Subject: Inspection robot for our cable tunnels

Hello,

We run high-voltage cable tunnels under three cities. Crews walk them every fortnight looking for hot joints, leaks and bad air. We want a wheeled inspection robot that patrols the walkway by itself, and we need 60 a year.

It must show us any joint from floor to crown, on both walls, in visible light and in heat. It should return to the same aim within 0.25 degrees, so that pictures can be compared. It must also report oxygen, methane, carbon monoxide and hydrogen sulphide. The tunnels are ventilated and not an explosive zone, but water drips everywhere: IP54, please.

The walkway is 1.1 m wide and the robot has to turn round on it. Brackets overhang at 1.1 m. Slabs stand up to 15 mm proud of each other, debris lies up to 50 mm high, and ramps reach 10 degrees. Floor hatches are sometimes left open. On level stretches we want 1.2 m/s, and six hours on a charge at an average of 180 W. People work down there, so if it touches someone it must stop before anything hard reaches them. Two men with a strap must get it over a sill: 75 kg at most.

Our docks are installed already. They charge at 48 V through two sprung contacts, 277 and 307 mm above the floor, on a nose that stands out 70 mm and has nothing below 250 mm. An infrared beacon marks each dock, and tags in the floor mark each bay.

A small machine and sheet-metal shop will build it. Tooling for the whole robot may cost 20,000 euros, and their gear cutter can only feed straight across a blank. We aim at a build cost of 18,000 euros without cameras and sensors.

Regards,
Head of tunnel maintenance

## Design

**Turning round on 1.1 m**

The walkway settles the layout. A car-like chassis can't turn in its own length, so that is out. Four driven wheels could, but they scrub sideways on wet slabs and need two more gear motors at 3.1 kg each. I take two driven wheels at the front and two swivel casters behind. The robot spins about the middle of the drive axle. The body's farthest point is the fenders' rear corner, about 232 mm out and 408 mm back: √(232² + 408²) = 469 mm. A caster that still trails outwards at the start reaches farther: 382 mm to its pivot, 44 of trail and 62.5 of wheel make 489 mm, a circle of 980 mm.

Four wheels on a rigid frame lose contact on proud slabs. The casters therefore hang from a beam that rocks on a 16 mm pin, 5 degrees each way, against rubber buffers. Even with both casters trailing inward, their contacts are 260 mm apart, and 260 × sin 5° = 23 mm.

**Drives and brakes**

I reckon with 64 kg, my tally of the pieces. A 10 degree ramp takes 109 N plus about 12 N of rolling drag, or 6.5 N·m a wheel on a 216 mm tyre. A 200 W servo motor gives 0.64 N·m; through 25:1 that is 14 N·m after losses. At 3,000 rpm the wheel turns at 120 rpm, which is 1.36 m/s. A 40:1 gearbox would leave 0.85 m/s and miss the speed.

The motor with its brake and encoder is 124 mm long. Two in line fill the 248 mm between the side plates before any gearbox goes in. So I use right-angle planetary gearboxes, with the motors pointing to the rear.

The gearbox shaft should carry torque only. It plugs into the bored inner end of a 42CrMo4 axle that runs in its own two 6005 bearings. Gearbox and bearing housing are piloted in one milled mount, both bores cut in one set-up, so no coupling is needed. A wheel carries about 215 N. Tripled for a slab edge, that puts 645 × 65/27 = 1.6 kN on the outer bearing, well inside its rating.

Braking has a ceiling. I estimate the centre of mass 109 mm behind the axle and 298 mm up, so 628 × 109/298 = 230 N at the floor lifts the casters. The spring brakes hold 0.4 N·m × 25 = 10 N·m a wheel, 185 N in all, and the drives are limited to the same. That stops the robot at 2.9 m/s².

**Touching a person**

Lidar and sonars slow the robot to 0.3 m/s near anything in its path. From the first touch it then needs 3 mm to switch, 9 mm for 30 ms of reaction and 0.3²/(2 × 2.9) = 15.5 mm of braking: 27.5 mm. A shallow rubber strip would bottom first, and harder braking lifts the tail. So the front carries a hollow safety edge 55 mm deep, ordered with 33 mm of give. Its steel carrier is bent back at the ends, which keeps 44 mm of rubber at 220 mm from the middle. The edge's top is at 140 mm, under the dock's nose. The charging strips lie about 48 mm behind its front, so the 70 mm nose reaches them.

For open hatches, a laser sensor in each fender looks forward and 30 degrees down. It meets the floor 0.56 m ahead of the axle. From 1.36 m/s, braking takes 0.32 m and 0.1 s of reaction another 0.14 m.

**Frame and skin**

The chassis is a welded tray, two side plates and a deck, laser cut and folded. Four 20 mm aluminium posts stand on a 5 mm equipment plate screwed to the deck, rise to 662 mm and carry the head, so the skin carries only itself and small fittings.

The tooling budget decides the skin. A mould for a hull 364 mm wide and 565 mm long would spend it alone. Folded sheet needs no tools but leaves many seams in dripping water. I vacuum form hull, tower and two fenders in ABS, 3 mm thick, with 1.2 degrees of draft. The fenders are separate, because their wheel lips and beaks would lock the hull on its tool; they are bonded on. The tower's nose juts out over the wall below it and would lock the tower on its tool, so it is a separate piece, sintered in PA12.

Against water, foam and rubber seals lie between deck and hull. The hull has a raised rim inside the tower's foot. Shafts pass lip seals.

**Aiming the head**

Visible camera and thermal imager sit in two cast A356 pods on either side of a neck. The neck pans without end and the pods tilt 90 degrees each way, which covers both walls from floor to crown. The tilt axis is at 795 mm. The sunshade's rear corner swings highest, to 933 mm.

A belt drive alone would need a brake to hold its aim. A worm with a 3.6 degree lead holds by itself while friction stays above 0.063. Each axis has a stepper, a 2:1 belt and a 50-tooth worm wheel. If all 4.4 kg of the tilting mass sat 50 mm off the axis it would ask 2.2 N·m. At 1,000 rpm I count on a third of the motor's 0.45 N·m: 0.15 × 2 × 50 × 0.4 = 6 N·m, and I rate it at 4. Backlash of 0.03 mm at 25 mm radius is 0.07 degrees.

A straight-cut wheel touches the worm at a point, and straight is all this shop can cut. I buy throated bronze wheels and screw them to turned hubs. Pan and tilt share worm, hub and bracket, which saves set-ups. The bracket is a closed frame round the motor, so load doesn't open the mesh.

The pan spindle runs in two 6907 bearings 30 mm apart. A 100 N knock at the tilt axis loads the upper one with 100 × 170/30 = 570 N. The spindle is hollow, and a slip ring below it passes 24 V, CAN and two Ethernet lines. Pod leads run through the hollow tilt shaft, so no cable hangs outside.

**Power, air and access**

A 48 V, 30 Ah pack holds 1,440 Wh. With 80 per cent used at 180 W it runs 6.4 hours. A second pack would add 11 kg and put the robot at exactly 75 kg, so there is one. It slides out forwards on rails after the front panel and two thumb screws. A gas module draws air through ports in the fenders. A fan blows in through a filter at the rear, and the air leaves high in the tower.

Assembly runs upwards: weld the chassis, lower the gear motors through the deck, add axles, casters and equipment plate, then hull, electronics and tower. The head is built and its meshes set on the bench, then lowered onto the posts. A hatch in the tower's right side opens on its plugs. Battery and front panel go in last.

**Check**

- Turning on 1.1 m: 980 mm with a caster trailing outwards, which fits; to be checked again with safety edges round the tail.
- Below 1.1 m: met, 933 mm at the worst tilt.
- Debris of 50 mm: met under the body, where the floor-tag reader hangs to 62 mm, and under the caster forks. Forks that reach 16 mm below the axle would hang to 46 mm, so I order casters whose forks end 10 mm below it: 62.5 − 10 = 52.5 mm. Debris in a wheel's track must still be steered round, since even a drive wheel would need a friction of √(108² − 58²)/58 = 1.6 to climb 50 mm. That the robot sees such debris in time and has room to pass it isn't shown, and must be worked out before release.
- Slabs 15 mm proud: the beam allows 23 mm. Slabs under one drive wheel and the opposite caster ask 15 + 15 × 260/428 = 24 mm at worst; whether the rubber buffers yield the last 1.5 mm under a caster's load isn't shown. Their stiffness has to be checked, or the beam given more rock. Climbing is to be tested: with both drive wheels at the edge it takes a friction of √(108² − 93²)/93 = 0.59.
- Mass: met at 64 kg by tally as drawn, to be weighed. The edges, guards and drop sensors still to come must fit in the 11 kg left. The model has no strap points yet; the chassis needs them, since the skin can't carry the robot.
- 1.2 m/s: met, 1.36. The slow-down answers only to what lies in the robot's path, since the walls alongside are always near and would hold it at 0.3 m/s.
- Ramps: torque is met. Grip needs a friction of 0.37 at the drive wheels, to be tested on wet concrete.
- Six hours: 6.4 by calculation with a new pack, to be tested. Once the pack has faded by 7 per cent it falls short, so one with more capacity has to be found within the mass limit.
- Stop on touch: in front, to be tested on the first robot. Missed at the sides and tail, which have no edge, and where a foot passes under the edge or an arm over it; there only lidar and sonars keep the robot off people. The outer 14 mm of each corner gives less than a full stop. Safety edges must run right round the robot, deep enough at the corners too, and guard feet and arms on every side, clear of 50 mm debris, the sensors' view and the dock's nose; their depth and the turning speed must suit the 60 mm a side that the 980 mm circle leaves. The model that follows has neither these edges and guards nor the rear drop sensors named below, and it can't be released without them. Down a 10 degree ramp braking falls to 1.2 m/s², so there the controller holds the robot to 0.2 m/s near people.
- Open hatches: ahead, to be tested, and missed at the tail in a turn; down a ramp the controller holds the speed to 0.9 m/s, which takes 0.9²/(2 × 1.2) + 0.09 = 0.43 m to stop. Nothing looks down at the tail, so the robot may reverse only over floor it has just crossed. A turn still swings the casters over floor that no laser has seen, so each rear corner needs a drop sensor as well; where it must aim to leave room for a stop has to be worked out.
- Aim within 0.25 degrees: to be tested. Backlash and camera mount together take about 0.13. The robot's own heading at each stop adds to that in full, so how closely it must park, or the pan correct it, is still to be calculated.
- Four gases and both pictures: met by the units chosen.
- Dock: met for contact heights, voltage and reach. The buyer must still say which beacons and floor tags are installed, so that sensor and reader can be matched to them.
- Patrolling by itself: not shown; the driving software has to be proved in a tunnel.
- IP54: to be tested.
- Build cost and tooling: not costed, so both limits stay open until prices are in, which must be before release. Formed shells, shared worm drives and bought casters and gearboxes serve them.

Two trade-offs remain. The lidar stands ahead of the tower and can't see behind, so reversing is limited to 0.3 m/s under the rear sonars. And the front panel has 17 screws, which makes a battery change slow.

design.py (build123d, millimetres) builds the pieces and their assembly, and ends with product, the parts list, where each made piece names the folder of its shop programs. Its other words: bodies: what moves as one, the first standing still; joins: how the copies of a body hold; joints: a tree, each at 0 in the pose drawn; stops: copies that meet at the end of a range; couples: gears, screws, belts and cables; rolls: how it runs on the floor; cables: drawn only; order: each copy with the way it comes from, and how far; show: about six seconds of the product at work; along: threaded on before the wire is fixed; yearly: how many are made in a year; spec: the ratings, loads, sizes and flows of such a product; drives: what moves each axis; tools: tool points with their payload; unit: two parts of one bought reducer or screw. Part 1 of 5:

FILE: design.py
"""Wheeled utility tunnel inspection robot: two driven wheels, two casters, a lidar and a pan-tilt camera head.

x runs to the robot's left, y to its rear, z up; the origin is on the floor under the middle of the drive axle.
"""
import math
from dataclasses import dataclass, replace
from functools import cache

from build123d import *


ADD, CUT = Mode.ADD, Mode.SUBTRACT
UP, DOWN, LEFT, RIGHT, BACK, AHEAD = (0, 0, 1), (0, 0, -1), (1, 0, 0), (-1, 0, 0), (0, 1, 0), (0, -1, 0)
BOTH = (1, -1)
PITCH = {3: 0.5, 4: 0.7, 5: 0.8, 6: 1, 8: 1.25, 10: 1.5, 12: 1.75}
CLEAR = {3: 3.4, 4: 4.5, 5: 5.5, 6: 6.6, 8: 9}
CLINCH = {3: (4.2, 6.3, 1.5), 4: (5.4, 7.9, 2), 5: (6.4, 8.7, 2), 6: (8.7, 11, 4)}  # self-clinching nuts: hole, body, height
SINK = 2.24  # ISO 10642 head, in thread diameters
SEAT, SLIP, RUN = 0.01, 0.02, 0.05  # a bearing's or a dowel's interference; a hub's and a pivot's play, off the shaft
LEAD_IN = 0.5


# ---------------------------------------------------------------- features

def facing(at, way):
    """A place whose z axis points along way."""
    z, x = Vector(way), Vector(BACK if abs(way[0]) > 0.9 else LEFT)
    return Plane(at, x_dir=z.cross(x).cross(z), z_dir=z).location


def leaning(at, about_x=0, about_y=0):
    """A small turn about a line through at."""
    return Pos(at) * Rot(about_x, about_y, 0) * Pos(at).inverse()


def circle_of(d, count, first=0):
    turns = [math.radians(first + 360 * k / count) for k in range(count)]
    return [(d / 2 * math.cos(a), d / 2 * math.sin(a)) for a in turns]


def grid(us, vs):
    return [(u, v) for u in us for v in vs]


def pair(u):
    return (u, -u)


def mirrored(half):
    """An outline from its left half."""
    return [*half, *[(-u, *rest) for u, *rest in reversed(half)]]


def oblong(u0, u1, v0, v1, r=0):
    return [(u0, v0, r), (u1, v0, r), (u1, v1, r), (u0, v1, r)]


def legs(before, point, after):
    """The directions into and out of a corner."""
    a, p, b = (Vector(*q[:2]) for q in (before, point, after))
    return (p - a).normalized(), (b - p).normalized()


def shifted(before, point, after, by):
    """A corner moved to the left of its way; its radius keeps its centre."""
    into, out = legs(before, point, after)
    p = Vector(*point[:2]) + Vector(UP).cross(into + out) * (by / (1 + into.dot(out)))
    r = point[2] if len(point) > 2 else 0
    return p.X, p.Y, r and max(r - math.copysign(1, into.cross(out).Z) * by, 0.5)


def corners(points):
    return zip([points[-1], *points[:-1]], points, [*points[1:], points[0]])


def inset(points, by):
    turn = math.copysign(1, sum(p[0] * q[1] - q[0] * p[1] for _, p, q in corners(points)))
    return [shifted(*c, by * turn) for c in corners(points)]


def outline(points):
    """A sketch through the corners (u, v) or (u, v, radius)."""
    runs = []
    for before, point, after in corners(points):
        p, r = Vector(*point[:2]), point[2] if len(point) > 2 else 0
        into, out = legs(before, point, after)
        half = math.radians(into.get_angle(out)) / 2
        bulge = (out - into).normalized() * (r / math.cos(half) - r) if r else Vector()
        runs.append((p - into * r * math.tan(half), p + bulge, p + out * r * math.tan(half), r))
    with BuildSketch() as sketch:
        with BuildLine():
            for _, (start, middle, end, r), following in corners(runs):
                if r:
                    ThreePointArc(start, middle, end)
                if (following[0] - end).length > 1e-6:
                    Line(end, following[0])
        make_face()
    return sketch.sketch


def slot(u, v, length, width, angle=0):
    with BuildSketch() as sketch:
        with Locations((u, v)):
            SlotOverall(length, width, rotation=angle)
    return sketch.sketch


def disc(d, u=0, v=0):
    with BuildSketch() as sketch:
        with Locations((u, v)):
            Circle(d / 2)
    return sketch.sketch


def hexagon(flats):
    with BuildSketch() as sketch:
        RegularPolygon(flats / 2, 6, major_radius=False)
    return sketch.sketch


def laid(shape, axis, at):
    """A sketch in (y, z), (x, z) or (x, y), set across that axis."""
    plane = {"x": Plane.YZ.offset(at), "y": Plane.XZ.offset(-at), "z": Plane.XY.offset(at)}[axis]
    return plane * (outline(shape) if isinstance(shape, list) else shape)


def pad(shape, axis, start, end, mode=ADD):
    extrude(laid(shape, axis, min(start, end)), abs(end - start), dir={"x": LEFT, "y": BACK, "z": UP}[axis], mode=mode)


def block(x0, x1, y0, y1, z0, z1, r=0, mode=ADD):
    pad(oblong(x0, x1, y0, y1, r), "z", z0, z1, mode)


def blend(axis, rows, mode=ADD):
    """A ruled loft through rows of (place on the axis, outline)."""
    loft([laid(shape, axis, at) for at, shape in rows], ruled=True, mode=mode)


def eased(profile):
    """A turned profile (r, z) or (r, z, chamfer), with the chamfers written out."""
    points = []
    for before, point, after in corners(profile):
        into, out = legs(before, point, after)
        steps = [into * -point[2], out * point[2]] if len(point) > 2 else [Vector()]
        points += [(round(point[0] + s.X, 4), round(point[1] + s.Y, 4)) for s in steps]
    return points


def turned(profile, mode=ADD):
    revolve(laid(eased(profile), "y", 0), Axis.Z, mode=mode)


def groove(d, z0, z1):
    turned([(d / 2, z0), (d, z0), (d, z1), (d / 2, z1)], CUT)


def strip(path, thickness):
    """The section of a bent sheet whose middle follows path: ends (u, v), bends (u, v, inner radius)."""
    ends = [tuple(2 * Vector(*path[a][:2]) - Vector(*path[b][:2])) for a, b in ((0, 1), (-1, -2))]
    line = [ends[0], *[(p[0], p[1], p[2] + thickness / 2 if len(p) > 2 else 0) for p in path], ends[1]]
    one, other = ([shifted(*c, s * thickness / 2) for c in zip(line, line[1:], line[2:])] for s in BOTH)
    return one + other[::-1]


@dataclass
class Holes:
    """Like holes, drilled along way from points on a face. kind: plain, tapped, blind (tapped), pin (blind and plain), sunk or reamed; mouth: a lead-in chamfer."""
    way: tuple
    points: list
    d: float
    depth: float
    kind: str = "plain"
    mouth: float = 0

    @property
    def drill(self):
        if self.kind in ("tapped", "blind"):
            return round(self.d - PITCH[self.d], 2)
        return CLEAR[self.d] if self.kind == "sunk" else self.d

    @property
    def drilled(self):
        return self.depth + 3 * PITCH[self.d] if self.kind == "blind" else self.depth

    def moved(self, place):
        return Holes(tuple((place * Pos(self.way)).position - place.position), [tuple((place * Pos(p)).position) for p in self.points], self.d, self.depth, self.kind, self.mouth)

    def seats(self, lift=0):
        """Places for screws whose heads bear so far above the face."""
        out = Vector(self.way) * -1
        return [facing(Vector(p) + out * lift, tuple(out)) for p in self.points]


def bore(*groups):
    for holes in groups:
        wall = [*[(holes.d / 2 + holes.mouth, 0)] * bool(holes.mouth), (holes.d / 2, -holes.mouth), (holes.d / 2, -holes.depth)]
        if holes.kind == "blind":
            wall += [(holes.drill / 2, -holes.depth), (holes.drill / 2, -holes.drilled)]
        if holes.kind == "sunk":
            head = SINK * holes.d / 2
            wall = [(head, 0), (holes.drill / 2, holes.drill / 2 - head), (holes.drill / 2, -holes.depth)]
        with BuildPart(mode=Mode.PRIVATE) as tool:
            turned([(0, 0), *wall, (0, wall[-1][1])])
        add([seat * tool.part for seat in holes.seats()], mode=CUT)


def led_in(holes, mouth=LEAD_IN):
    return replace(holes, mouth=mouth)


def down(z, spots, d, depth, kind="plain"):
    return Holes(DOWN, [(x, y, z) for x, y in spots], d, depth, kind)


def upward(z, spots, d, depth, kind="plain"):
    return Holes(UP, [(x, y, z) for x, y in spots], d, depth, kind)


def along_y(way, y, spots, d, depth, kind="plain"):
    return Holes(way, [(x, y, z) for x, z in spots], d, depth, kind)


def along_x(way, x, spots, d, depth, kind="plain"):
    return Holes(way, [(x, y, z) for y, z in spots], d, depth, kind)


def inward(x, spots, d, depth, kind="plain"):
    """The same holes in a left and a right wall."""
    return [along_x((-s, 0, 0), s * x, spots, d, depth, kind) for s in BOTH]


# ---------------------------------------------------------------- wheels and drives (z of these pieces runs out along the axle)

WHEEL_D, TYRE_IN, TYRE_OUT, RIM_D = 216, 188, 240, 156
AXLE_Z = WHEEL_D / 2
TREAD_BLOCKS, SPOKES, TRIM_D = 36, 5, 168
RIM_IN, WEB_IN, WEB_OUT, RIM_OUT, RIM_BORE = 189, 195, 220, 234, 146
TRIM_SPOTS = circle_of(132, SPOKES, 180)
TRIM_FACE, TRIM_EYE = 239, 40
SPOKE_WINDOW = [(24, -3, 2.5), (55, -23, 8), (64, 0, 30), (55, 23, 8), (24, 3, 2.5)]
SIDE_IN, SIDE_OUT = 124, 129
# The gearbox and the axle's housing are piloted in one mount, in bores cut in one set-up, so the gearbox's shaft plugs into the axle and carries torque only.
GEAR_FACE, GEAR_LENGTH, GEAR_SIDE, GEAR_PILOT, GEAR_SHAFT, GEAR_RATIO = SIDE_OUT, 124, 60, 40, 35, 25  # two-stage right-angle planetary gearbox, size WPLE 60
GEAR_SPOTS = circle_of(52, 4, 45)
MOTOR_X, MOTOR_FACE, MOTOR_PILOT = GEAR_FACE - GEAR_LENGTH + GEAR_SIDE / 2, 88, 50  # 60 mm servo flange
MOTOR_SPOTS = circle_of(70, 4, 45)
MOTOR_FLANGE, MOTOR_LENGTH, BRAKE_LENGTH, ENCODER_LENGTH = 8, 72, 32, 20
LEVER_EYE, LEVER_AT, LEVER_T = 45, MOTOR_LENGTH + BRAKE_LENGTH / 2, 3  # the brake's hand release
MOUNT_T, MOUNT_HALF, MOUNT_TOP, MOUNT_RECESS, MOUNT_SPOTS = 13, 50, 38, 3, grid(pair(41), pair(23))
HOUSING_FOOT, HOUSING_FLANGE, HOUSING_PILOT, HOUSING_END = GEAR_FACE + MOUNT_T, 8, 52, 193
HOUSING_START, HOUSING_SPOTS = HOUSING_FOOT - MOUNT_RECESS + 0.5, circle_of(65, 4)
AXLE_D, STUB_D, AXLE_THREAD = 20, 14, 12
AXLE_START, AXLE_SOCKET, AXLE_END, WHEEL_WASHER_T = GEAR_FACE + 4, GEAR_FACE + GEAR_SHAFT + 3, 239, 5
WHEEL_BEARING, WHEEL_SEAL = (25, 47, 12), (35, 50, 7)  # 6005; the seal's land is also the wheel's shoulder, which takes the nut's 30 kN at 55 MPa
WHEEL_BEARINGS_AT, WHEEL_SEAL_AT = (143, 170), 185
AXLE_COLLAR = WHEEL_BEARINGS_AT[1] + WHEEL_BEARING[2]
AXLE_GROOVE = (23.9, WHEEL_BEARINGS_AT[0] - 1.3, WHEEL_BEARINGS_AT[0])  # DIN 471 25
AXLE_RELIEF = (9.4, WEB_OUT - 1, WEB_OUT + 2)
WHEEL_KEY = (6, 22, (WEB_IN + WEB_OUT - 1) / 2, AXLE_D / 2 - 3.5)  # DIN 6885: width, length, middle, floor
HUB_KEYWAY, SOCKET_KEYWAY = (6, AXLE_D / 2 + 2.8), (5, STUB_D / 2 + 2.3)
KEYWAY_END = GEAR_FACE + GEAR_SHAFT - 1
KEYWAY_RUN_OUT = Holes(AHEAD, [(0, WHEEL_BEARING[0] / 2 + SEAT, KEYWAY_END)], 6, 8)  # the slotting tool runs out into it

AXLE_PROFILE = [(0, AXLE_SOCKET), (STUB_D / 2, AXLE_SOCKET), (STUB_D / 2, AXLE_START, 0.8), ((WHEEL_BEARING[0] + SEAT) / 2, AXLE_START, 0.8), ((WHEEL_BEARING[0] + SEAT) / 2, AXLE_COLLAR),
                (15, AXLE_COLLAR), (15, AXLE_COLLAR + 1.5), (WHEEL_SEAL[0] / 2, AXLE_COLLAR + 1.5, 0.3), (WHEEL_SEAL[0] / 2, WEB_IN, 0.8), ((AXLE_D - SLIP) / 2, WEB_IN),
                ((AXLE_D - SLIP) / 2, WEB_OUT - 1, 0.5), (AXLE_THREAD / 2, WEB_OUT - 1), (AXLE_THREAD / 2, AXLE_END, 1.2), (0, AXLE_END)]
WHEEL_SEAT, SEAL_SEAT = (WHEEL_BEARING[1] - SEAT) / 2, (WHEEL_SEAL[1] - SEAT) / 2
HOUSING_PROFILE = [(WHEEL_SEAT, HOUSING_START, 0.5), ((HOUSING_PILOT - SLIP) / 2, HOUSING_START, 0.5), ((HOUSING_PILOT - SLIP) / 2, HOUSING_FOOT), (38, HOUSING_FOOT, 0.5),
                   (38, HOUSING_FOOT + HOUSING_FLANGE, 0.5), (27.5, HOUSING_FOOT + HOUSING_FLANGE), (27.5, HOUSING_END, 0.5), (SEAL_SEAT, HOUSING_END, 0.8), (SEAL_SEAT, WHEEL_SEAL_AT),
                   (WHEEL_SEAT, WHEEL_SEAL_AT, 0.5), (WHEEL_SEAT, WHEEL_BEARINGS_AT[1]), (21, WHEEL_BEARINGS_AT[1]), (21, WHEEL_BEARINGS_AT[0] + WHEEL_BEARING[2]),
                   (WHEEL_SEAT, WHEEL_BEARINGS_AT[0] + WHEEL_BEARING[2])]
RIM_PROFILE = [(AXLE_D / 2, WEB_IN, 0.5), (RIM_BORE / 2, WEB_IN), (RIM_BORE / 2, RIM_IN, 0.5), (83, RIM_IN, 0.5), (83, RIM_IN + 3), (RIM_D / 2, RIM_IN + 3),
               (RIM_D / 2, RIM_OUT, 1), (RIM_BORE / 2, RIM_OUT, 0.5), (RIM_BORE / 2, WEB_OUT), (AXLE_D / 2, WEB_OUT, 0.5)]
HOUSING_HOLES = down(HOUSING_FOOT + HOUSING_FLANGE, HOUSING_SPOTS, CLEAR[5], HOUSING_FLANGE)
RIM_HOLES = upward(WEB_IN, TRIM_SPOTS, CLEAR[4], WEB_OUT - WEB_IN)
TRIM_INSERTS = upward(WEB_OUT, TRIM_SPOTS, 5, 12)

# ---------------------------------------------------------------- chassis

TRAY_T, TRAY_FRONT, TRAY_REAR, TRAY_Z = 2.5, -60, 228, 74
DECK_T, DECK_UNDER, DECK_HALF, DECK_FRONT = 3, 147, 175, -139
DECK_TOP, FLOOR_Z = DECK_UNDER + DECK_T, TRAY_Z + TRAY_T
DECK_WINDOW = oblong(-118, 118, -48, 214, 12)
CASTER_X, CASTER_Y, CASTER_H, CASTER_D, CASTER_TRAIL, CASTER_SWIVEL = 174, 340, 155, 125, 44, -35
CASTER_SPOTS = grid(pair(40), pair(30))  # 100 x 84 caster plate
BEAM_T, BEAM_HALF, BEAM_WIDTH, BEAM_WEB, PIVOT_Z, PIVOT_D, BEAM_ROCK = 4, 223, 96, 165, 184, 16, 5
BUSH_D, BUSH_FLANGE = 20, 2
ARCH_HALF, ARCH_UNDER, ARCH_TAPER = BEAM_WIDTH / 2 + BUSH_FLANGE + 0.5, 212, 1.4  # the deck's arch over the beam
ARCH_FRONT, ARCH_REAR = CASTER_Y - ARCH_HALF - DECK_T, CASTER_Y + ARCH_HALF + DECK_T
BUFFER_X, BUFFER_D, BUFFER_H = 137, 25, 40
BUMPER_HALF, BUMPER_LOW, BUMPER_HIGH, CARRIER_T = 232, 122, 140, 10
CARRIER_HALF, BUMPER_RETURN = 228, -118  # the edge's rubber turns the corner toward the tyre, round the carrier's bent ends
BUMPER_DEPTH, BUMPER_CORNER, BUMPER_RISE, BUMPER_NOSE_R = 55, 65, 7, 5  # the hollow edge takes the whole stop before anything rigid touches
BUMPER_BACK = DECK_FRONT - CARRIER_T
BUMPER_FRONT = BUMPER_BACK - BUMPER_DEPTH
CARRIER_KNEE, CARRIER_WING, CARRIER_SWEEP, CARRIER_R = 183, 47, 25, 25  # its ends are bent back, so that the edge keeps its depth at the corners
CARRIER_Y = DECK_FRONT - CARRIER_T / 2
CARRIER_END = Vector(CARRIER_KNEE, CARRIER_Y) + Vector(CARRIER_WING, 0).rotate(Axis.Z, CARRIER_SWEEP)
CARRIER_PATH = mirrored([(CARRIER_END.X, CARRIER_END.Y), (CARRIER_KNEE, CARRIER_Y, CARRIER_R)])
BUMPER_Z = (BUMPER_LOW + BUMPER_HIGH) / 2
BUMPER_SPOTS = grid((-110, -40, 40, 110), [BUMPER_Z])
READER_X, READER_Z, READER_SIZE = 102, 100, (68, 25, 50)
READER_EAR_T, READER_SPOTS = 3, grid((READER_X - 14, READER_X + 14), [READER_Z + 17])
RELEASE_SPOTS = grid(pair(MOTOR_X + LEVER_EYE), [AXLE_Z])
SHELL_SPOTS = grid(pair(167), (-120, -55, 140, 215))
PLATE_T, PLATE_SPOTS = 5, grid(pair(144), (-110, 122, 262))
PLATE_TOP = DECK_TOP + PLATE_T
PLATE_OUTLINE = oblong(-152, 152, -132, 280, 8)
CABLE_SLOT = (104, 122)

TRAY_PATH = [(TRAY_FRONT + TRAY_T / 2, DECK_UNDER), (TRAY_FRONT + TRAY_T / 2, TRAY_Z + TRAY_T / 2, 3), (TRAY_REAR - TRAY_T / 2, TRAY_Z + TRAY_T / 2, 3),
             (TRAY_REAR - TRAY_T / 2, DECK_UNDER)]
DECK_PATH = [(DECK_FRONT + DECK_T / 2, BUMPER_LOW), (DECK_FRONT + DECK_T / 2, DECK_UNDER + DECK_T / 2, 3), (ARCH_FRONT + DECK_T / 2, DECK_UNDER + DECK_T / 2, 3),
             (ARCH_FRONT + DECK_T / 2, ARCH_UNDER + DECK_T / 2, 3), (ARCH_REAR - DECK_T / 2, ARCH_UNDER + DECK_T / 2, 3), (ARCH_REAR - DECK_T / 2, PIVOT_Z - 18)]
BEAM_PATH = [(s * (BEAM_WIDTH - BEAM_T) / 2, *rest) for s, rest in ((-1, [18]), (-1, [CASTER_H - PIVOT_Z + BEAM_T / 2, 4]), (1, [CASTER_H - PIVOT_Z + BEAM_T / 2, 4]), (1, [18]))]
PIN_LENGTH = ARCH_REAR - ARCH_FRONT
PIN_PROFILE = [(0, -PIN_LENGTH - 5), ((PIVOT_D - RUN) / 2, -PIN_LENGTH - 5, 1), ((PIVOT_D - RUN) / 2, 0), (11, 0), (11, 4, 0.8), (0, 4)]
PIN_GROOVE = (15.2, -PIN_LENGTH - 1.4, -PIN_LENGTH - 0.3)  # DIN 471 16

MOUNT_OUTLINE = oblong(-MOUNT_HALF, MOUNT_HALF, -MOUNT_TOP, MOUNT_TOP, 8)
MOUNT_COUNTERBORES = down(MOUNT_T, GEAR_SPOTS, 9.5, 8.5)
MOUNT_HOLES = down(MOUNT_T - MOUNT_COUNTERBORES.depth, GEAR_SPOTS, CLEAR[5], MOUNT_T - MOUNT_COUNTERBORES.depth)
MOUNT_FIXINGS, MOUNT_TAPS = down(MOUNT_T, MOUNT_SPOTS, CLEAR[6], MOUNT_T), down(MOUNT_T, HOUSING_SPOTS, 5, MOUNT_T, "tapped")
TRAY_NUTS = along_y(BACK, TRAY_FRONT, READER_SPOTS, CLINCH[3][0], TRAY_T)
TRAY_RELEASE_HOLES = along_y(AHEAD, TRAY_REAR, RELEASE_SPOTS, 12.5, TRAY_T)
SIDE_TAPS = down(SIDE_OUT - SIDE_IN, MOUNT_SPOTS, 6, SIDE_OUT - SIDE_IN, "tapped")
CARRIER_HOLES = [along_y(BACK, BUMPER_BACK, BUMPER_SPOTS, 5, CARRIER_T, "sunk"), along_y(BACK, BUMPER_BACK, [(0, BUMPER_Z)], 8, CARRIER_T)]
DECK_BUMPER_NUTS = along_y(BACK, DECK_FRONT, BUMPER_SPOTS, CLINCH[5][0], DECK_T)
DECK_SHELL_HOLES = upward(DECK_UNDER, SHELL_SPOTS, CLEAR[5], DECK_T)
DECK_PIVOT = [along_y(way, y, [(0, PIVOT_Z)], PIVOT_D, DECK_T, "reamed") for way, y in ((BACK, ARCH_FRONT), (AHEAD, ARCH_REAR))]
BEAM_PIVOT = [along_y((0, -s, 0), s * BEAM_WIDTH / 2, [(0, 0)], BUSH_D, BEAM_T, "reamed") for s in BOTH]
BEAM_HOLES = upward(CASTER_H - PIVOT_Z, [(s * CASTER_X + x, y) for s in BOTH for x, y in CASTER_SPOTS], CLEAR[8], BEAM_T)

# ---------------------------------------------------------------- tower frame and electrics

POST, POST_X, POST_FRONT, POST_REAR, POST_TOP = 20, 81, 35, 170, 662
POST_SPOTS, POST_ROWS = grid(pair(POST_X), (POST_FRONT, POST_REAR)), (385, 505)
POST_LENGTH = POST_TOP - PLATE_TOP
POST_TAPS = [down(POST_LENGTH, [(0, 0)], 6, 14, "blind"), upward(0, [(0, 0)], 6, 17, "blind"),
             along_y(BACK, -POST / 2, grid([0], [z - PLATE_TOP for z in POST_ROWS]), 5, 10, "blind")]
RACK_T, RACK_HALF, RACK_LOW, RACK_HIGH = 4, POST_X + POST / 2, 366, 518
SHELF_BACK, RACK_FRONT = POST_FRONT - POST / 2, POST_REAR + POST / 2
EAR_T, EAR = 4, 13
BATTERY_SIZE, BATTERY_Y, BATTERY_EAR_T = (134, 256, 136), 136, 5  # it slides straight out on its rails, through the front panel's opening
RAIL_X, RAIL_Y, RAIL_HALF, RAIL_T, RAIL_IN, FENCE_IN, FENCE_OUT, FENCE_TOP = 45, 75, 205, 8, -9.5, 23, 25.5, 18  # RAIL_IN and FENCE_ are measured from RAIL_X
RAIL_TOP = PLATE_TOP + RAIL_T
RAILS = [Pos(s * RAIL_X, RAIL_Y, PLATE_TOP) * Rot(0, 0, 90 - 90 * s) for s in BOTH]
BATTERY_SPOTS, BATTERY_KEEPERS = (grid(pair(RAIL_X), [BATTERY_Y + s * (BATTERY_SIZE[1] / 2 + out)]) for s, out in ((-1, 13), (1, 9)))
RAIL_TAPS = down(RAIL_T, [(0, s * (spots[0][1] - RAIL_Y)) for spots in (BATTERY_SPOTS, BATTERY_KEEPERS) for s in BOTH], 5, RAIL_T, "tapped")
RAIL_HOLES = down(RAIL_T, grid([10], (-180, 0, 180)), 4, RAIL_T, "sunk")
ON_ARCH = [Pos(s * 60, CASTER_Y, ARCH_UNDER + DECK_T) * Rot(0, 0, 90) for s in BOTH]
UNITS = {  # case (width, length, height), the x of the holes in its ears, its places, its sockets and their pitch
    "Servo drive": ((36, 110, 86), [0], [Pos(s * 122, 36, PLATE_TOP) for s in BOTH], ("minus", "plus", "CAN in", "CAN out", "stop", "motor", "brake", "encoder"), 13),
    "Converter 24 V": ((54, 68, 32), [0], ON_ARCH[:1], ("in", "controller", "safety"), 20),
    "Converter 12 V": ((54, 68, 32), [0], [Pos(-108, -84, PLATE_TOP)], ("in", "out"), 20),
    "Contactor": ((42, 50, 56), [0], [Pos(120, 200, PLATE_TOP)], ("in", "left", "right", "coil"), 12),
    "Safety relay": ((24, 80, 76), [0], [Pos(-120, 200, PLATE_TOP)], ("edge", "right", "controller", "left", "contactor", "supply", "reset", "stop"), 9.5),
    "Computer": ((130, 126, 50), pair(50), [facing((0, SHELF_BACK - RACK_T, 452), AHEAD)], ("supply", "speaker", "right", "CAN", "left", "Ethernet"), 18),
    "Ethernet switch": ((90, 66, 28), [0], [facing((0, SHELF_BACK, 440), BACK)], ("supply", "lidar", "thermal", "zoom", "dome", "service", "spare", "radio", "computer"), 17),
    "Fuse box": ((30, 66, 24), [0], [facing((0, SHELF_BACK, 512), BACK) * Rot(0, 0, -90)], ("in", "computer", "switch", "radio", "lidar", "dome"), 10.5),
    "Radio": ((84, 56, 24), [0], [facing((0, RACK_FRONT + RACK_T, 418), BACK)], ("right", "supply", "Ethernet", "left"), 14),
    "Gas module": ((66, 84, 48), [0], ON_ARCH[1:], ("left in", "left out", "bus", "right in", "right out"), 12),
}
SPLITTER_SIZE, SPLITTER_WAYS, SPLITTER_AT, SPLITTER_Z = (70, 20, 12), 6, (96, 250), 178  # one on each side wall, one behind the front panel
BOARD_T = 1.6
BOARDS = {"Power board": (150, 84), "Controller board": (120, 90), "Head board": (56, 94)}
STANDOFF_D, STANDOFF_H, SPACER_H = 4.2, 12, 8
SOCKETS_ON = {  # where each board's keyed sockets stand
    "Power board": {"battery": (-52, 26), "drives": (-22, -31), "24 V": (8, -31), "12 V": (32, -31), "dock": (62, 24), "service": (62, 4), "control": (58, -26), "chassis": (-52, -30)},
    "Controller board": {"supply": (-42, 37), "head": (-24, 37), "safety": (-4, 37), "pan": (20, 37), "encoder": (40, 37), "drives": (-42, -37), "front": (-26, -37), "left": (-9, -37),
                         "right": (8, -37), "floor": (25, -37), "buttons": (42, -37), "gas": (33, -20), "lamps": (52, 20), "fan": (52, 4), "power": (52, -14), "computer": (-52, -25),
                         "battery": (-52, -12)},
    "Head board": {"supply": (-12, 40), "bus": (-1.5, 40), "tilt": (21, -22), "encoder": (-21, -26), "cameras": (21, 28), "lamps": (21, 13), "wiper": (-21, -9)},
}
STAND_T, STAND_BACK, STAND_TOE, STAND_Y, STAND_TOP = 4, 133, 100, -78, 318  # the power board stands beside the battery's way, its fuses toward the opening
STAND_HALF = BOARDS["Power board"][1] / 2
STAND_PATH = [(STAND_BACK - STAND_T / 2, STAND_TOP), (STAND_BACK - STAND_T / 2, PLATE_TOP + STAND_T / 2, 5), (STAND_TOE, PLATE_TOP + STAND_T / 2)]
STAND_SPOTS = grid([STAND_TOE + 9], (STAND_Y - 24, STAND_Y + 24))
POWER_BOARD_AT = Plane((STAND_BACK - STANDOFF_H, STAND_Y, STAND_TOP - BOARDS["Power board"][0] / 2), x_dir=UP, z_dir=RIGHT).location
CONTROLLER_AT = facing((0, RACK_FRONT + RACK_T - STANDOFF_H, 440), AHEAD)


def board_spots(name):
    width, length = BOARDS[name]
    return grid(pair(width / 2 - 5), pair(length / 2 - 5))


def ear_spots(name):
    size, xs = UNITS[name][:2]
    return grid(xs, pair(size[1] / 2 + EAR / 2 + 0.5))


def holes_under(places, spots, d, depth, kind, drop=0):
    """Holes in the plate that something stands on."""
    points = [tuple((place * Pos(x, y, -drop)).position) for place in places for x, y in spots]
    return Holes(tuple(round(v) for v in Plane(places[0]).z_dir * -1), points, d, depth, kind)


def unit_taps(name, depth):
    return holes_under(UNITS[name][2], ear_spots(name), 4, depth, "tapped")


PLATE_UNITS, ARCH_UNITS = ["Servo drive", "Converter 12 V", "Contactor", "Safety relay"], ["Gas module", "Converter 24 V"]
DECK_NUTS = {5: upward(DECK_UNDER, PLATE_SPOTS, CLINCH[5][0], DECK_T), 6: down(ARCH_UNDER + DECK_T, grid(pair(BUFFER_X), [CASTER_Y]), CLINCH[6][0], DECK_T),
             4: upward(ARCH_UNDER, [p[:2] for name in ARCH_UNITS for p in unit_taps(name, 0).points], CLINCH[4][0], DECK_T)}
PLATE_HOLES = down(PLATE_TOP, PLATE_SPOTS, CLEAR[5], PLATE_T)
PLATE_POST_HOLES = upward(DECK_TOP, POST_SPOTS, CLEAR[6], PLATE_T)
STAND_HOLES = down(PLATE_TOP + STAND_T, STAND_SPOTS, CLEAR[4], STAND_T)
STAND_STANDOFFS = holes_under([POWER_BOARD_AT], board_spots("Power board"), STANDOFF_D, STAND_T, "plain", STANDOFF_H - STAND_T)
BATTERY_TAPS, KEEPER_TAPS = (down(RAIL_TOP, spots, 5, RAIL_T, "tapped") for spots in (BATTERY_SPOTS, BATTERY_KEEPERS))
PLATE_DRILLED = [holes_under(RAILS, [p[:2] for p in RAIL_HOLES.points], 4, PLATE_T, "tapped"), down(PLATE_TOP, STAND_SPOTS, 4, PLATE_T, "tapped"), *[unit_taps(name, PLATE_T) for name in PLATE_UNITS]]
RACK_HOLES = along_y(AHEAD, RACK_FRONT + RACK_T, grid(pair(POST_X), POST_ROWS), CLEAR[5], RACK_T)
RACK_STANDOFFS = holes_under([CONTROLLER_AT], board_spots("Controller board"), STANDOFF_D, RACK_T, "plain", STANDOFF_H - RACK_T)
RACK_DRILLED = [RACK_STANDOFFS, unit_taps("Radio", RACK_T)]

# ---------------------------------------------------------------- hull

WALL, DRAFT, LEAN_Z = 3, 1.2, 162  # the formed shells lean in by the draft, from the height of their feet
TAPER = math.tan(math.radians(DRAFT))
HULL_HALF, HULL_FRONT, HULL_REAR, HULL_TOP = 182, -155, 410, 344
BOND, SEAM = 0.2, 2  # a glue line, and the gap under the tower
HULL_EDGE, COAMING_EDGE, FORMED_FOOT, BEAM_NOTCH = 7, 2, 120, 204
HEM_FRONT, HEM_REAR, HEM_RISE = 142, 160, 1.8  # the fenders' lower edge rises to the rear by this angle
HEM_PLACE = Pos(0, HULL_FRONT, HEM_FRONT) * Rot(HEM_RISE, 0, 0)
HEM_STEP, HEM_MIDDLE, NOTCH_FRONT, NOTCH_REAR = 230, 146, CASTER_Y - 46, CASTER_Y + 46  # room for the casters and their beam
HEM = [(-200, 0), (450, 0), (450, HEM_REAR), (CASTER_Y, HEM_REAR), (CASTER_Y, HEM_MIDDLE), (HEM_STEP, HEM_MIDDLE), (HEM_STEP, HEM_FRONT), (-200, HEM_FRONT)]
SEAL_T, SEAL_WIDTH, SEAL_Z = 6.5, 8, DECK_UNDER - 1.5  # foam between the deck's edges and the hull, squeezed by a third
SEAL_PATH = [(DECK_FRONT - 1, SEAL_Z), (ARCH_FRONT + DECK_T / 2, SEAL_Z, 1), (ARCH_FRONT + DECK_T / 2, ARCH_UNDER + DECK_T / 2, 1), (HULL_REAR - 6, ARCH_UNDER + DECK_T / 2)]
END_SEAL_WIDTH, END_SEAL_CORNER = 15, 6  # the front and rear seals are trimmed to fill the hull's corners, and the side seals butt on them
FRONT_SEAL = mirrored([(DECK_HALF + 5, DECK_FRONT), (DECK_HALF + 5, DECK_FRONT - END_SEAL_WIDTH, END_SEAL_CORNER)])
REAR_SEAL = mirrored([(DECK_HALF + 4, ARCH_REAR), (DECK_HALF + 4, ARCH_REAR + END_SEAL_WIDTH, END_SEAL_CORNER)])
CONSOLE_FRONT, CONSOLE_TOP, CONSOLE_ROW = 338, 400, 372
FENDER_X, FENDER_EDGE, SHOULDER_Z, WELL_R, SADDLE = 232, 5, 258, 122, 5
FRONT_LEAN, REAR_LEAN = leaning((0, HULL_FRONT, LEAN_Z), -DRAFT), leaning((0, HULL_REAR, LEAN_Z), DRAFT)
CONSOLE_LEAN, SIDE_LEANS = leaning((0, CONSOLE_FRONT, HULL_TOP), -DRAFT), [leaning((s * HULL_HALF, 0, LEAN_Z), 0, -s * DRAFT) for s in BOTH]
BEAK_ROOT, BEAK_TIP = (-92, 230), (-132, 298)
FENDER_ROOT = [(-147, 120), (*BEAK_ROOT, 20), (*BEAK_TIP, 12), (-102, 338, 22), (112, 234, 70), (215, 245, 80), (290, SHOULDER_Z, 60), (403, SHOULDER_Z, 18), (409, 120)]
FENDER_FACE = [(-147, 120), (*BEAK_ROOT, 20), (*BEAK_TIP, 12), (-100, 335, 22), (100, 231, 70), (280, 225, 60), (334, SHOULDER_Z, 24), (402, SHOULDER_Z, 18), (408, 120)]
WELL_LIP = [(165, WELL_R - 2), (FENDER_X + 5, WELL_R, 3.5), (FENDER_X + 5, WELL_R + 8, 4), (FENDER_X - 4, WELL_R + 13), (FENDER_X - 12, WELL_R + 11), (165, WELL_R + 11)]
FENDER_COVER = [(-86, 318, 5), (-121, 294, 5), (-94, 254, 5), (-28, 258, 5), (-17, 282, 5)]
COVER_T, COVER_SPOTS, BEAK_SPOT = 1.5, [(-86, 310), (-91, 261), (-26, 277)], (-105, 313)
COVER_OPENING, COVER_OPENING_D, PAD_D, DOUBLER_SIZE = (-70, 283), 38, 10, (41, 32)  # the drop sensor's nut passes the opening
BEAK_X, BEAK_WINDOW, BEAK_BARREL = 205, (36, 46), 22
BEAK_WAY = tuple(Vector(0, BEAK_ROOT[1] - BEAK_TIP[1], BEAK_TIP[0] - BEAK_ROOT[0]).normalized())
BEAK_MIDDLE = (BEAK_X, (BEAK_ROOT[0] + BEAK_TIP[0]) / 2, (BEAK_ROOT[1] + BEAK_TIP[1]) / 2)
SIDE_SONAR, SIDE_SOCKET, SIDE_VENT, GAS_INLETS = (160, 202), (200, 211), (147, 170), [(137, 210), (138, 196)]
ANTENNA_X, ANTENNA_Y, ANTENNA_FOOT, ANTENNA_SLEEVE, ANTENNA_TOP = 205, 368, 37, 141, 361
BUTTON_XS, SWITCH_X, SOCKET_X, SOCKET_Z = (62, 96, 130), 24, 143, 374
STOP_X, FAN_X, FAN_Z, FAN_SIDE, FAN_T = -100, 70, 290, 80, 25
GRILLE_D, GRILLE = 12, [(0, 0), *circle_of(30, 6), *circle_of(58, 12)]
FILTER_HALF, FILTER_T, FILTER_DEPTH = 42, 2, 9.5
SPEAKER_SIDE, SPEAKER_SPOTS, SPEAKER_GRILLE = 60, grid(pair(25), pair(25)), [(0, 0), *circle_of(22, 6), *circle_of(44, 12)]  # opposite the fan
REAR_SONARS = grid(pair(142), [250])
SIDE_WAYS = [(-60, 278), (180, 206), (ANTENNA_Y - 20, 232)]  # for the cables
FAN_SPOTS = grid(pair(35.75), pair(35.75))  # 80 mm fan
PANEL_T, PANEL_HALF, PANEL_LOW, PANEL_HIGH, FRAME_T, FRAME_HALF = 2, 175, 145, 338, 5, 173
PANEL_FACE, FRAME_FACE = HULL_FRONT - PANEL_T, HULL_FRONT + WALL
PANEL_SPOTS = [*grid((-135, -45, 45, 135), [331]), *grid(pair(169), (187, 241, 295)), *grid(range(-135, 136, 45), [152])]
PANEL_WINDOW = oblong(-162, 162, 160, 324, 10)
STRIP_SIZE, STRIP_ZS, STRIP_T, STRIP_SCREW_X = (152, 23), (307, 277), 10, 50
PANEL_GASKET_T, PANEL_GAP = 1.5, 1  # foam, free and fitted
WASHER_T, WASHER_GAP = 1, 0.8  # rubber under the flange of each fitting in the hull, free and fitted
SEALING_WASHERS = {16: 19, 18: 36, 22: 27, 24: 38}  # bore and outside
BLOCK_T, BLOCK_EAR_T, STUD_SPOTS = 14, 4, grid(pair(89), (266, 314))
SONAR_X, SONAR_Z, SONAR_D, BEACON_Z, BEACON_D = 142, 203, 24, 222, 18
DOCK_EYE_X, DOCK_EYE_Z, DOCK_EYE_SIZE = 117, 283, (28, 8)

PANEL_HOLES = along_y(BACK, PANEL_FACE, PANEL_SPOTS, CLEAR[3], PANEL_T)
PANEL_STUDS = along_y(BACK, PANEL_FACE, STUD_SPOTS, 3, PANEL_T)
PANEL_INSERTS = along_y(BACK, FRAME_FACE, PANEL_SPOTS, 4, FRAME_T)
PAD_HOLE = down(FRAME_T, [(0, 0)], 2.3, FRAME_T)
SIDE_HOLES = [holes.moved(lean) for holes, lean in zip(inward(HULL_HALF, SIDE_WAYS, 22, WALL), SIDE_LEANS)]
BOSS_SIZE = (24, 16, 12)
BOSS_HOLE = down(0, [(0, 0)], 6, BOSS_SIZE[2])
INLET, SPEAKER = (REAR_LEAN * facing((x, HULL_REAR, FAN_Z), BACK) for x in pair(FAN_X))
FAN_HOLES, SPEAKER_HOLES = (down(0, spots, 5.2, WALL).moved(place) for spots, place in ((FAN_SPOTS, INLET), (SPEAKER_SPOTS, SPEAKER)))
REAR_SONAR_HOLES = along_y(AHEAD, HULL_REAR, REAR_SONARS, 18.5, WALL).moved(REAR_LEAN)
STRIP_TAPS = upward(0, grid((-STRIP_SCREW_X, 0, STRIP_SCREW_X), [0]), 4, 5.8, "blind")  # the middle one clamps the lug straight on the copper
LUG_T, LUG_REACH, LUG_H = 0.8, 9, 14
BLOCK_HOLES = along_y(AHEAD, HULL_FRONT + BLOCK_T, grid(pair(STRIP_SCREW_X), STRIP_ZS), CLEAR[4], BLOCK_T)
STRIP_BACK = PANEL_FACE - 1 + STRIP_T


def on_rim(side, at, way):
    """A place on a fender's rim, which has draft."""
    x, y, z = Vector(at) + Vector(way) * ((FENDER_X - FENDER_EDGE - at[0]) * TAPER + BOND)
    return facing((side * x, y, z), tuple((Vector(way) + Vector(side * TAPER, 0, 0)).normalized()))


BEAKS, SHOULDERS = ([on_rim(s, at, way) for s in BOTH] for at, way in ((BEAK_MIDDLE, BEAK_WAY), ((ANTENNA_X, ANTENNA_Y, SHOULDER_Z), UP)))


def fender_holes(side):
    def in_face(spots, d):
        return along_x((-side, 0, 0), side * FENDER_X, spots, d, WALL + 1)

    beak, shoulder = (down(0, [(0, 0)], d, WALL + 1).moved(places[side < 0]) for places, d in ((BEAKS, BEAK_BARREL + 0.5), (SHOULDERS, 16.5)))
    return [in_face([*COVER_SPOTS, BEAK_SPOT], 2.3), in_face([COVER_OPENING], COVER_OPENING_D), in_face([SIDE_SONAR], 18.5), in_face([SIDE_SOCKET], 12.3), in_face([SIDE_VENT], 8.2), in_face(GAS_INLETS, 5.2),
            beak, shoulder]


# ---------------------------------------------------------------- tower shell and lidar

SKIRT_HALF, SKIRT_FRONT, SKIRT_TOP, WAIST_Z, LEDGE_Z, TOWER_HALF, TOWER_FRONT = 142, -108, 361, 520, 594, 99, -6
TOWER_FOOT = mirrored([(SKIRT_HALF, SKIRT_FRONT, 8), (SKIRT_HALF, 242, 12), (112, 270, 12)])
TOWER_BACK = [(TOWER_HALF, 197, 12), (71, 224, 12)]
TOWER_STEP = 2  # the ledge runs on along each side as a crease
TOWER_WAIST = mirrored([(TOWER_HALF + TOWER_STEP, -56, 8), (TOWER_HALF + TOWER_STEP, 195, 12), TOWER_BACK[1]])
TOWER_CROWN = mirrored([(TOWER_HALF, TOWER_FRONT, 8), *TOWER_BACK])
TOWER_GASKET_T, TOWER_GAP = 3, 2  # foam, free and fitted
TOP_T, TOWER_LIP, TOWER_EDGE = 6, 4, 4
TOWER_TOP = POST_TOP - TOWER_GAP
TOWER_HEAD = inset(TOWER_CROWN, round((TOWER_TOP - WAIST_Z) * TAPER))
CROWN_LEAN = leaning((0, TOWER_FRONT, WAIST_Z), -DRAFT)
NOSE_Y, NOSE_REAR, NOSE_HALF, NOSE_FLAT, NOSE_LOW, CHIN = -156, -53, 97, 91, 534, (-126, 480)
NOSE = [(-116, LEDGE_Z, 8), (NOSE_Y, 560, 8), (NOSE_Y, NOSE_LOW, 8), (*CHIN, 8), (-96, CHIN[1], 8), (-50, 536, 8), (-44, LEDGE_Z, 4)]
NOSE_FLANK = [(-110, LEDGE_Z - 2, 8), (-146, 559, 8), (-146, 537, 8), (-116, 496, 8), (-96, 496, 8), (-50, 540, 8), (-44, LEDGE_Z - 2, 4)]
BELLY_HALF, BELLY_FOOT, BELLY_TOP = 80, -145, -91
SCOOP_Z, SCOOP = 370, [(150, -68), (105, -20, 8), (105, 174, 8), (150, 222)]
PORT_X, PORT_Z, PORT_D = 80, 547, 16
CHIN_WAY = tuple(Vector(0, CHIN[1] - NOSE_LOW, NOSE_Y - CHIN[0]).normalized())
CHIN_AT = facing((0, (NOSE_Y + CHIN[0]) / 2, (NOSE_LOW + CHIN[1]) / 2), CHIN_WAY)
CHIN_RECESS, CHIN_LAMP_X, CHIN_LAMP_D, DOME_D, DOME_DROP = (134, 44, 3), 44, 32, 18, 15
DOME_SEAT = 42
SKIRT_SCREW_Z, SKIRT_SCREW_YS, SKIRT_SCREW_X, COAMING_TOP = 352, (-26, 186), 120, 360
SKIRT_HOLE_D, SKIRT_SLOT = 7, 20  # the tower stands on the lidar's shelf; slots and wide holes take up what the two formed shells stray
SKIRT_HOLES = [*[holes.moved(leaning((s * SKIRT_HALF, 0, SKIRT_TOP), 0, -s * DRAFT)) for s, holes in zip(BOTH, inward(SKIRT_HALF, grid(SKIRT_SCREW_YS, [SKIRT_SCREW_Z]), SKIRT_HOLE_D, WALL))],
               along_y(BACK, SKIRT_FRONT, grid(pair(SKIRT_SCREW_X), [SKIRT_SCREW_Z]), SKIRT_HOLE_D, WALL).moved(leaning((0, SKIRT_FRONT, SKIRT_TOP), -DRAFT))]
SKIRT_GAP, SKIRT_PAD, NOSE_GAP = 2, (22, 11, 2.6), 0.4  # a rubber pad fills the gap at each screw
COAMING = [(x, y, r + 2.5) for x, y, r in inset(TOWER_FOOT, WALL + SKIRT_GAP)]  # the tower stands over it
COAMING_HOLES = [Holes(h.way, [tuple(Vector(p) + Vector(h.way) * (WALL + SKIRT_GAP)) for p in h.points], 6, WALL) for h in SKIRT_HOLES]
HULL_HOLES = [along_y(BACK, HULL_FRONT, PANEL_SPOTS, CLEAR[4], WALL).moved(FRONT_LEAN), *COAMING_HOLES, FAN_HOLES, SPEAKER_HOLES, REAR_SONAR_HOLES, *SIDE_HOLES,
              down(0, GRILLE, GRILLE_D, WALL).moved(INLET), down(0, SPEAKER_GRILLE, 8, WALL).moved(SPEAKER), down(CONSOLE_TOP, grid(BUTTON_XS, [CONSOLE_ROW]), 16.5, WALL),
              down(CONSOLE_TOP, grid((SWITCH_X, STOP_X), [CONSOLE_ROW]), 22.5, WALL), along_y(BACK, CONSOLE_FRONT, grid(pair(SOCKET_X), [SOCKET_Z]), 22.5, WALL).moved(CONSOLE_LEAN)]
# The fan blows in at the hull's rear; the air passes battery and computer, and leaves high in the tower's rear wall
OUTLET = leaning((0, TOWER_BACK[1][1], WAIST_Z), DRAFT) * facing((0, TOWER_BACK[1][1], 600), BACK)
OUTLET_HOLES = down(0, FAN_SPOTS, CLEAR[4], WALL).moved(OUTLET)
# A hatch in the right scoop opens on switch, fuse box, controller and the head's plugs
HATCH_Y, HATCH_Z = 99, 437
HATCH = leaning((-SCOOP[1][0], 0, SCOOP_Z), 0, DRAFT) * Plane((-SCOOP[1][0], HATCH_Y, HATCH_Z), x_dir=AHEAD, z_dir=RIGHT).location
HATCH_OUTLINE, HATCH_OPENING, HATCH_SPOTS = oblong(-69, 69, -62, 62, 8), oblong(-56, 56, -52, 52, 10), [*grid(pair(63), (-50, 0, 50)), *grid([0], pair(57))]
HATCH_WAY = [(HATCH_Y + y, HATCH_Z + z, r) for y, z, r in HATCH_OPENING]
HATCH_HOLES = down(0, HATCH_SPOTS, 2.3, WALL).moved(HATCH)
REFLECTOR_SIZE, REFLECTOR_T, REFLECTOR_Z = (172, 50), 1.2, 632  # thick enough to be tumbled
LIDAR_D, LIDAR_Y, LIDAR_Z, LIDAR_H, LIDAR_BAND = 109, -70, 606, 64, 46
LIDAR_BASE_D, LIDAR_BASE_T, LIDAR_CABLE = 128, 4, (0, 34)
LIDAR_SPOTS = [*grid(pair(60), [0]), *grid(pair(42), [43])]
LIDAR_BASE_PROFILE = [(3.4, 5), (6, 5), (6, 0), (LIDAR_BASE_D / 2, 0), (LIDAR_BASE_D / 2, LIDAR_BASE_T, 0.8), (56, LIDAR_BASE_T), (56, LIDAR_Z - LEDGE_Z, 1), (3.4, LIDAR_Z - LEDGE_Z)]
LIDAR_BASE_HOLES = [down(LIDAR_BASE_T, LIDAR_SPOTS, CLEAR[3], LIDAR_BASE_T), down(LIDAR_Z - LEDGE_Z, [LIDAR_CABLE], 14, LIDAR_Z - LEDGE_Z)]
LEDGE_SPOTS = [(x, LIDAR_Y + y) for x, y in LIDAR_SPOTS]
NOSE_WAYS = [(CHIN_LAMP_X, 532), (-CHIN_LAMP_X, 532), (0, 510)]  # for the cables

def ledge_holes(z):
    return [down(z, LEDGE_SPOTS, 3.8, WALL), down(z, [(LIDAR_CABLE[0], LIDAR_Y + LIDAR_CABLE[1])], 20, WALL)]


TOWER_HOLES = [SKIRT_HOLES[2], *ledge_holes(LEDGE_Z - WALL), along_y(BACK, -118, NOSE_WAYS, 22, 26), OUTLET_HOLES, down(0, GRILLE, GRILLE_D, WALL).moved(OUTLET), HATCH_HOLES]
SHELF_TOP, SHELF_HALF, SHELF_FRONT = LEDGE_Z - 2 * WALL, 68, -77
SHELF_PATH = [(SHELF_BACK - RACK_T / 2, RACK_LOW), (SHELF_BACK - RACK_T / 2, SHELF_TOP - RACK_T / 2, 5), (SHELF_FRONT, SHELF_TOP - RACK_T / 2)]
SHELF_HOLES = along_y(BACK, SHELF_BACK - RACK_T, grid(pair(POST_X), POST_ROWS), CLEAR[5], RACK_T)
SHELF_DRILLED = [down(SHELF_TOP, LEDGE_SPOTS, 3, RACK_T, "tapped"), unit_taps("Computer", RACK_T), unit_taps("Ethernet switch", RACK_T), unit_taps("Fuse box", RACK_T)]

# ---------------------------------------------------------------- worm drive, the same for pan and tilt (x along the wheel's axis, y along the worm)

# The wheel is a stock throated one, whose teeth wrap the worm and touch it along a line: 260 MPa at 4 N m. It is piloted on a made hub and screwed to it.
# Each pair is run in, and packed with a tacky worm-gear grease that bronze bears; the mesh is then set to its backlash, 0.07 degrees at the head.
MODULE, TEETH, WORM_D, WORM_HALF, BACKLASH, PRESSURE = 1, 50, 16, 12, 0.03, 20
THROAT_D, RIM_RISE, GEAR_SEAT, GEAR_RIM_SPOTS = 16.5, 0.5, 26, circle_of(32, 4, 45)
HELIX = math.degrees(math.asin(MODULE / WORM_D))
LEAD = round(math.pi * MODULE / math.cos(math.radians(HELIX)), 3)
WHEEL_PITCH_D = TEETH * MODULE / math.cos(math.radians(HELIX))
WORM_DROP, BELT_SPAN = round((WHEEL_PITCH_D + WORM_D) / 2, 2), 44.5  # 150 mm GT2 belt
STEPPER_DROP = WORM_DROP + BELT_SPAN
SHAFT_D, SHAFT_BORE, SHAFT_FLAT, GEAR_BORE, GEAR_FLAT = 20, 12, 9, 22, 10
GEAR_HALF, GEAR_HUB_D, GEAR_HUB_END, GEAR_SCREW = 5, 38, 21, 11
RING_AT, RING_BORE, RING_D, RING_T = GEAR_HUB_END, 27, 36, 6  # the encoder's ring sits on the hub, its home mark in line with the set screw
GEAR_END = RING_AT + RING_T
GEAR_PROFILE = [(GEAR_BORE / 2, -GEAR_HALF, 0.5), ((GEAR_SEAT - SLIP) / 2, -GEAR_HALF, 0.5), ((GEAR_SEAT - SLIP) / 2, GEAR_HALF), (GEAR_HUB_D / 2, GEAR_HALF, 0.3),
                (GEAR_HUB_D / 2, GEAR_HUB_END, 0.5), ((RING_BORE - RUN) / 2, GEAR_HUB_END), ((RING_BORE - RUN) / 2, GEAR_END, 0.5), (GEAR_BORE / 2, GEAR_END, 0.8)]
GEAR_TAP = Holes(RIGHT, [(GEAR_HUB_D / 2, 0, GEAR_SCREW)], 6, 9, "tapped")
GEAR_RIM_HOLES, GEAR_RIM_TAPS = upward(-GEAR_HALF, GEAR_RIM_SPOTS, CLEAR[3], 2 * GEAR_HALF), upward(GEAR_HALF, GEAR_RIM_SPOTS, 3, 7.5, "blind")
STOP_PIN_AT, STOP_PIN_LENGTH, STOP_PIN_IN, STOP_SPACER_H = 15, 16, 6.5, 11.5  # the tilt's stop, shut in the neck; it meets before the sunshade can reach the neck
GEAR_PIN_HOLE = Holes(LEFT, [(-GEAR_HUB_D / 2, 0, STOP_PIN_AT)], 4 - SEAT, 8.5, "reamed")
BRACKET_HALF, BRACKET_END, BRACKET_IN, BRACKET_TOP, BRACKET_FOOT = 23, 33, 25, -18, -106.5
BRACKET_BAR, BRACKET_BAY, MOTOR_WALL = (-54, -44), -100.5, 4
STEPPER_FACE, CHEEK_Y = BRACKET_END - MOTOR_WALL, (BRACKET_IN + BRACKET_END) / 2
# The bracket is a closed frame round the motor, so the mesh keeps its setting under load. The motor slides in from the side, its shaft through a slot.
BAY_R, BAY_RELIEF_D, BAY_RELIEF_IN, SHAFT_SLOT = 5, 7, 3, 6
MOTOR_BAY = oblong(-STEPPER_FACE, BRACKET_IN, BRACKET_BAY, BRACKET_BAR[0], BAY_R)
BAY_RELIEFS = along_x(RIGHT, BRACKET_HALF, grid([BAY_RELIEF_IN - STEPPER_FACE], (BRACKET_BAY + BAY_RELIEF_IN, BRACKET_BAR[0] - BAY_RELIEF_IN)), BAY_RELIEF_D, 2 * BRACKET_HALF)
WORM_BEARING, WORM_BEARING_FLANGE = (8, 22, 7), 1.5  # F608
WORM_CLIP = BRACKET_END + WORM_BEARING_FLANGE
WORM_SHOULDER, WORM_NECK = WORM_CLIP - WORM_BEARING[2] - 0.5, 6
WORM_THREAD, WORM_WASHER_T, WORM_END = 6, 1.6, 45  # a locknut draws the worm against its clip, and takes out all end play
PULLEY_AT, PULLEY_LENGTH, BELT_WIDTH, PULLEY_TEETH = 36.5, 16, 6, (40, 20)
JOURNAL, JOURNAL_END = (WORM_BEARING[0] + 0.006) / 2, WORM_CLIP - 1  # k5
WORM_PROFILE = [(0, -PULLEY_AT - PULLEY_LENGTH), (JOURNAL, -PULLEY_AT - PULLEY_LENGTH, 0.5), (JOURNAL, -WORM_SHOULDER), (WORM_NECK, -WORM_SHOULDER, 0.3), (WORM_NECK, -WORM_HALF), (WORM_D / 2 + MODULE, -WORM_HALF),
                (WORM_D / 2 + MODULE, WORM_HALF), (WORM_NECK, WORM_HALF), (WORM_NECK, WORM_SHOULDER, 0.3), (JOURNAL, WORM_SHOULDER), (JOURNAL, JOURNAL_END, 0.4), (WORM_THREAD / 2, JOURNAL_END),
                (WORM_THREAD / 2, WORM_END, 0.7), (0, WORM_END)]
WORM_GROOVES = [(7, -WORM_CLIP - 0.94, -WORM_CLIP), (4.6, JOURNAL_END, JOURNAL_END + 2)]  # DIN 6799 7, and the thread's relief
WORM_ROOT = WORM_D / 2 - 1.25 * MODULE
WORM_GAP = 0.66  # the width of the thread's gap at its root
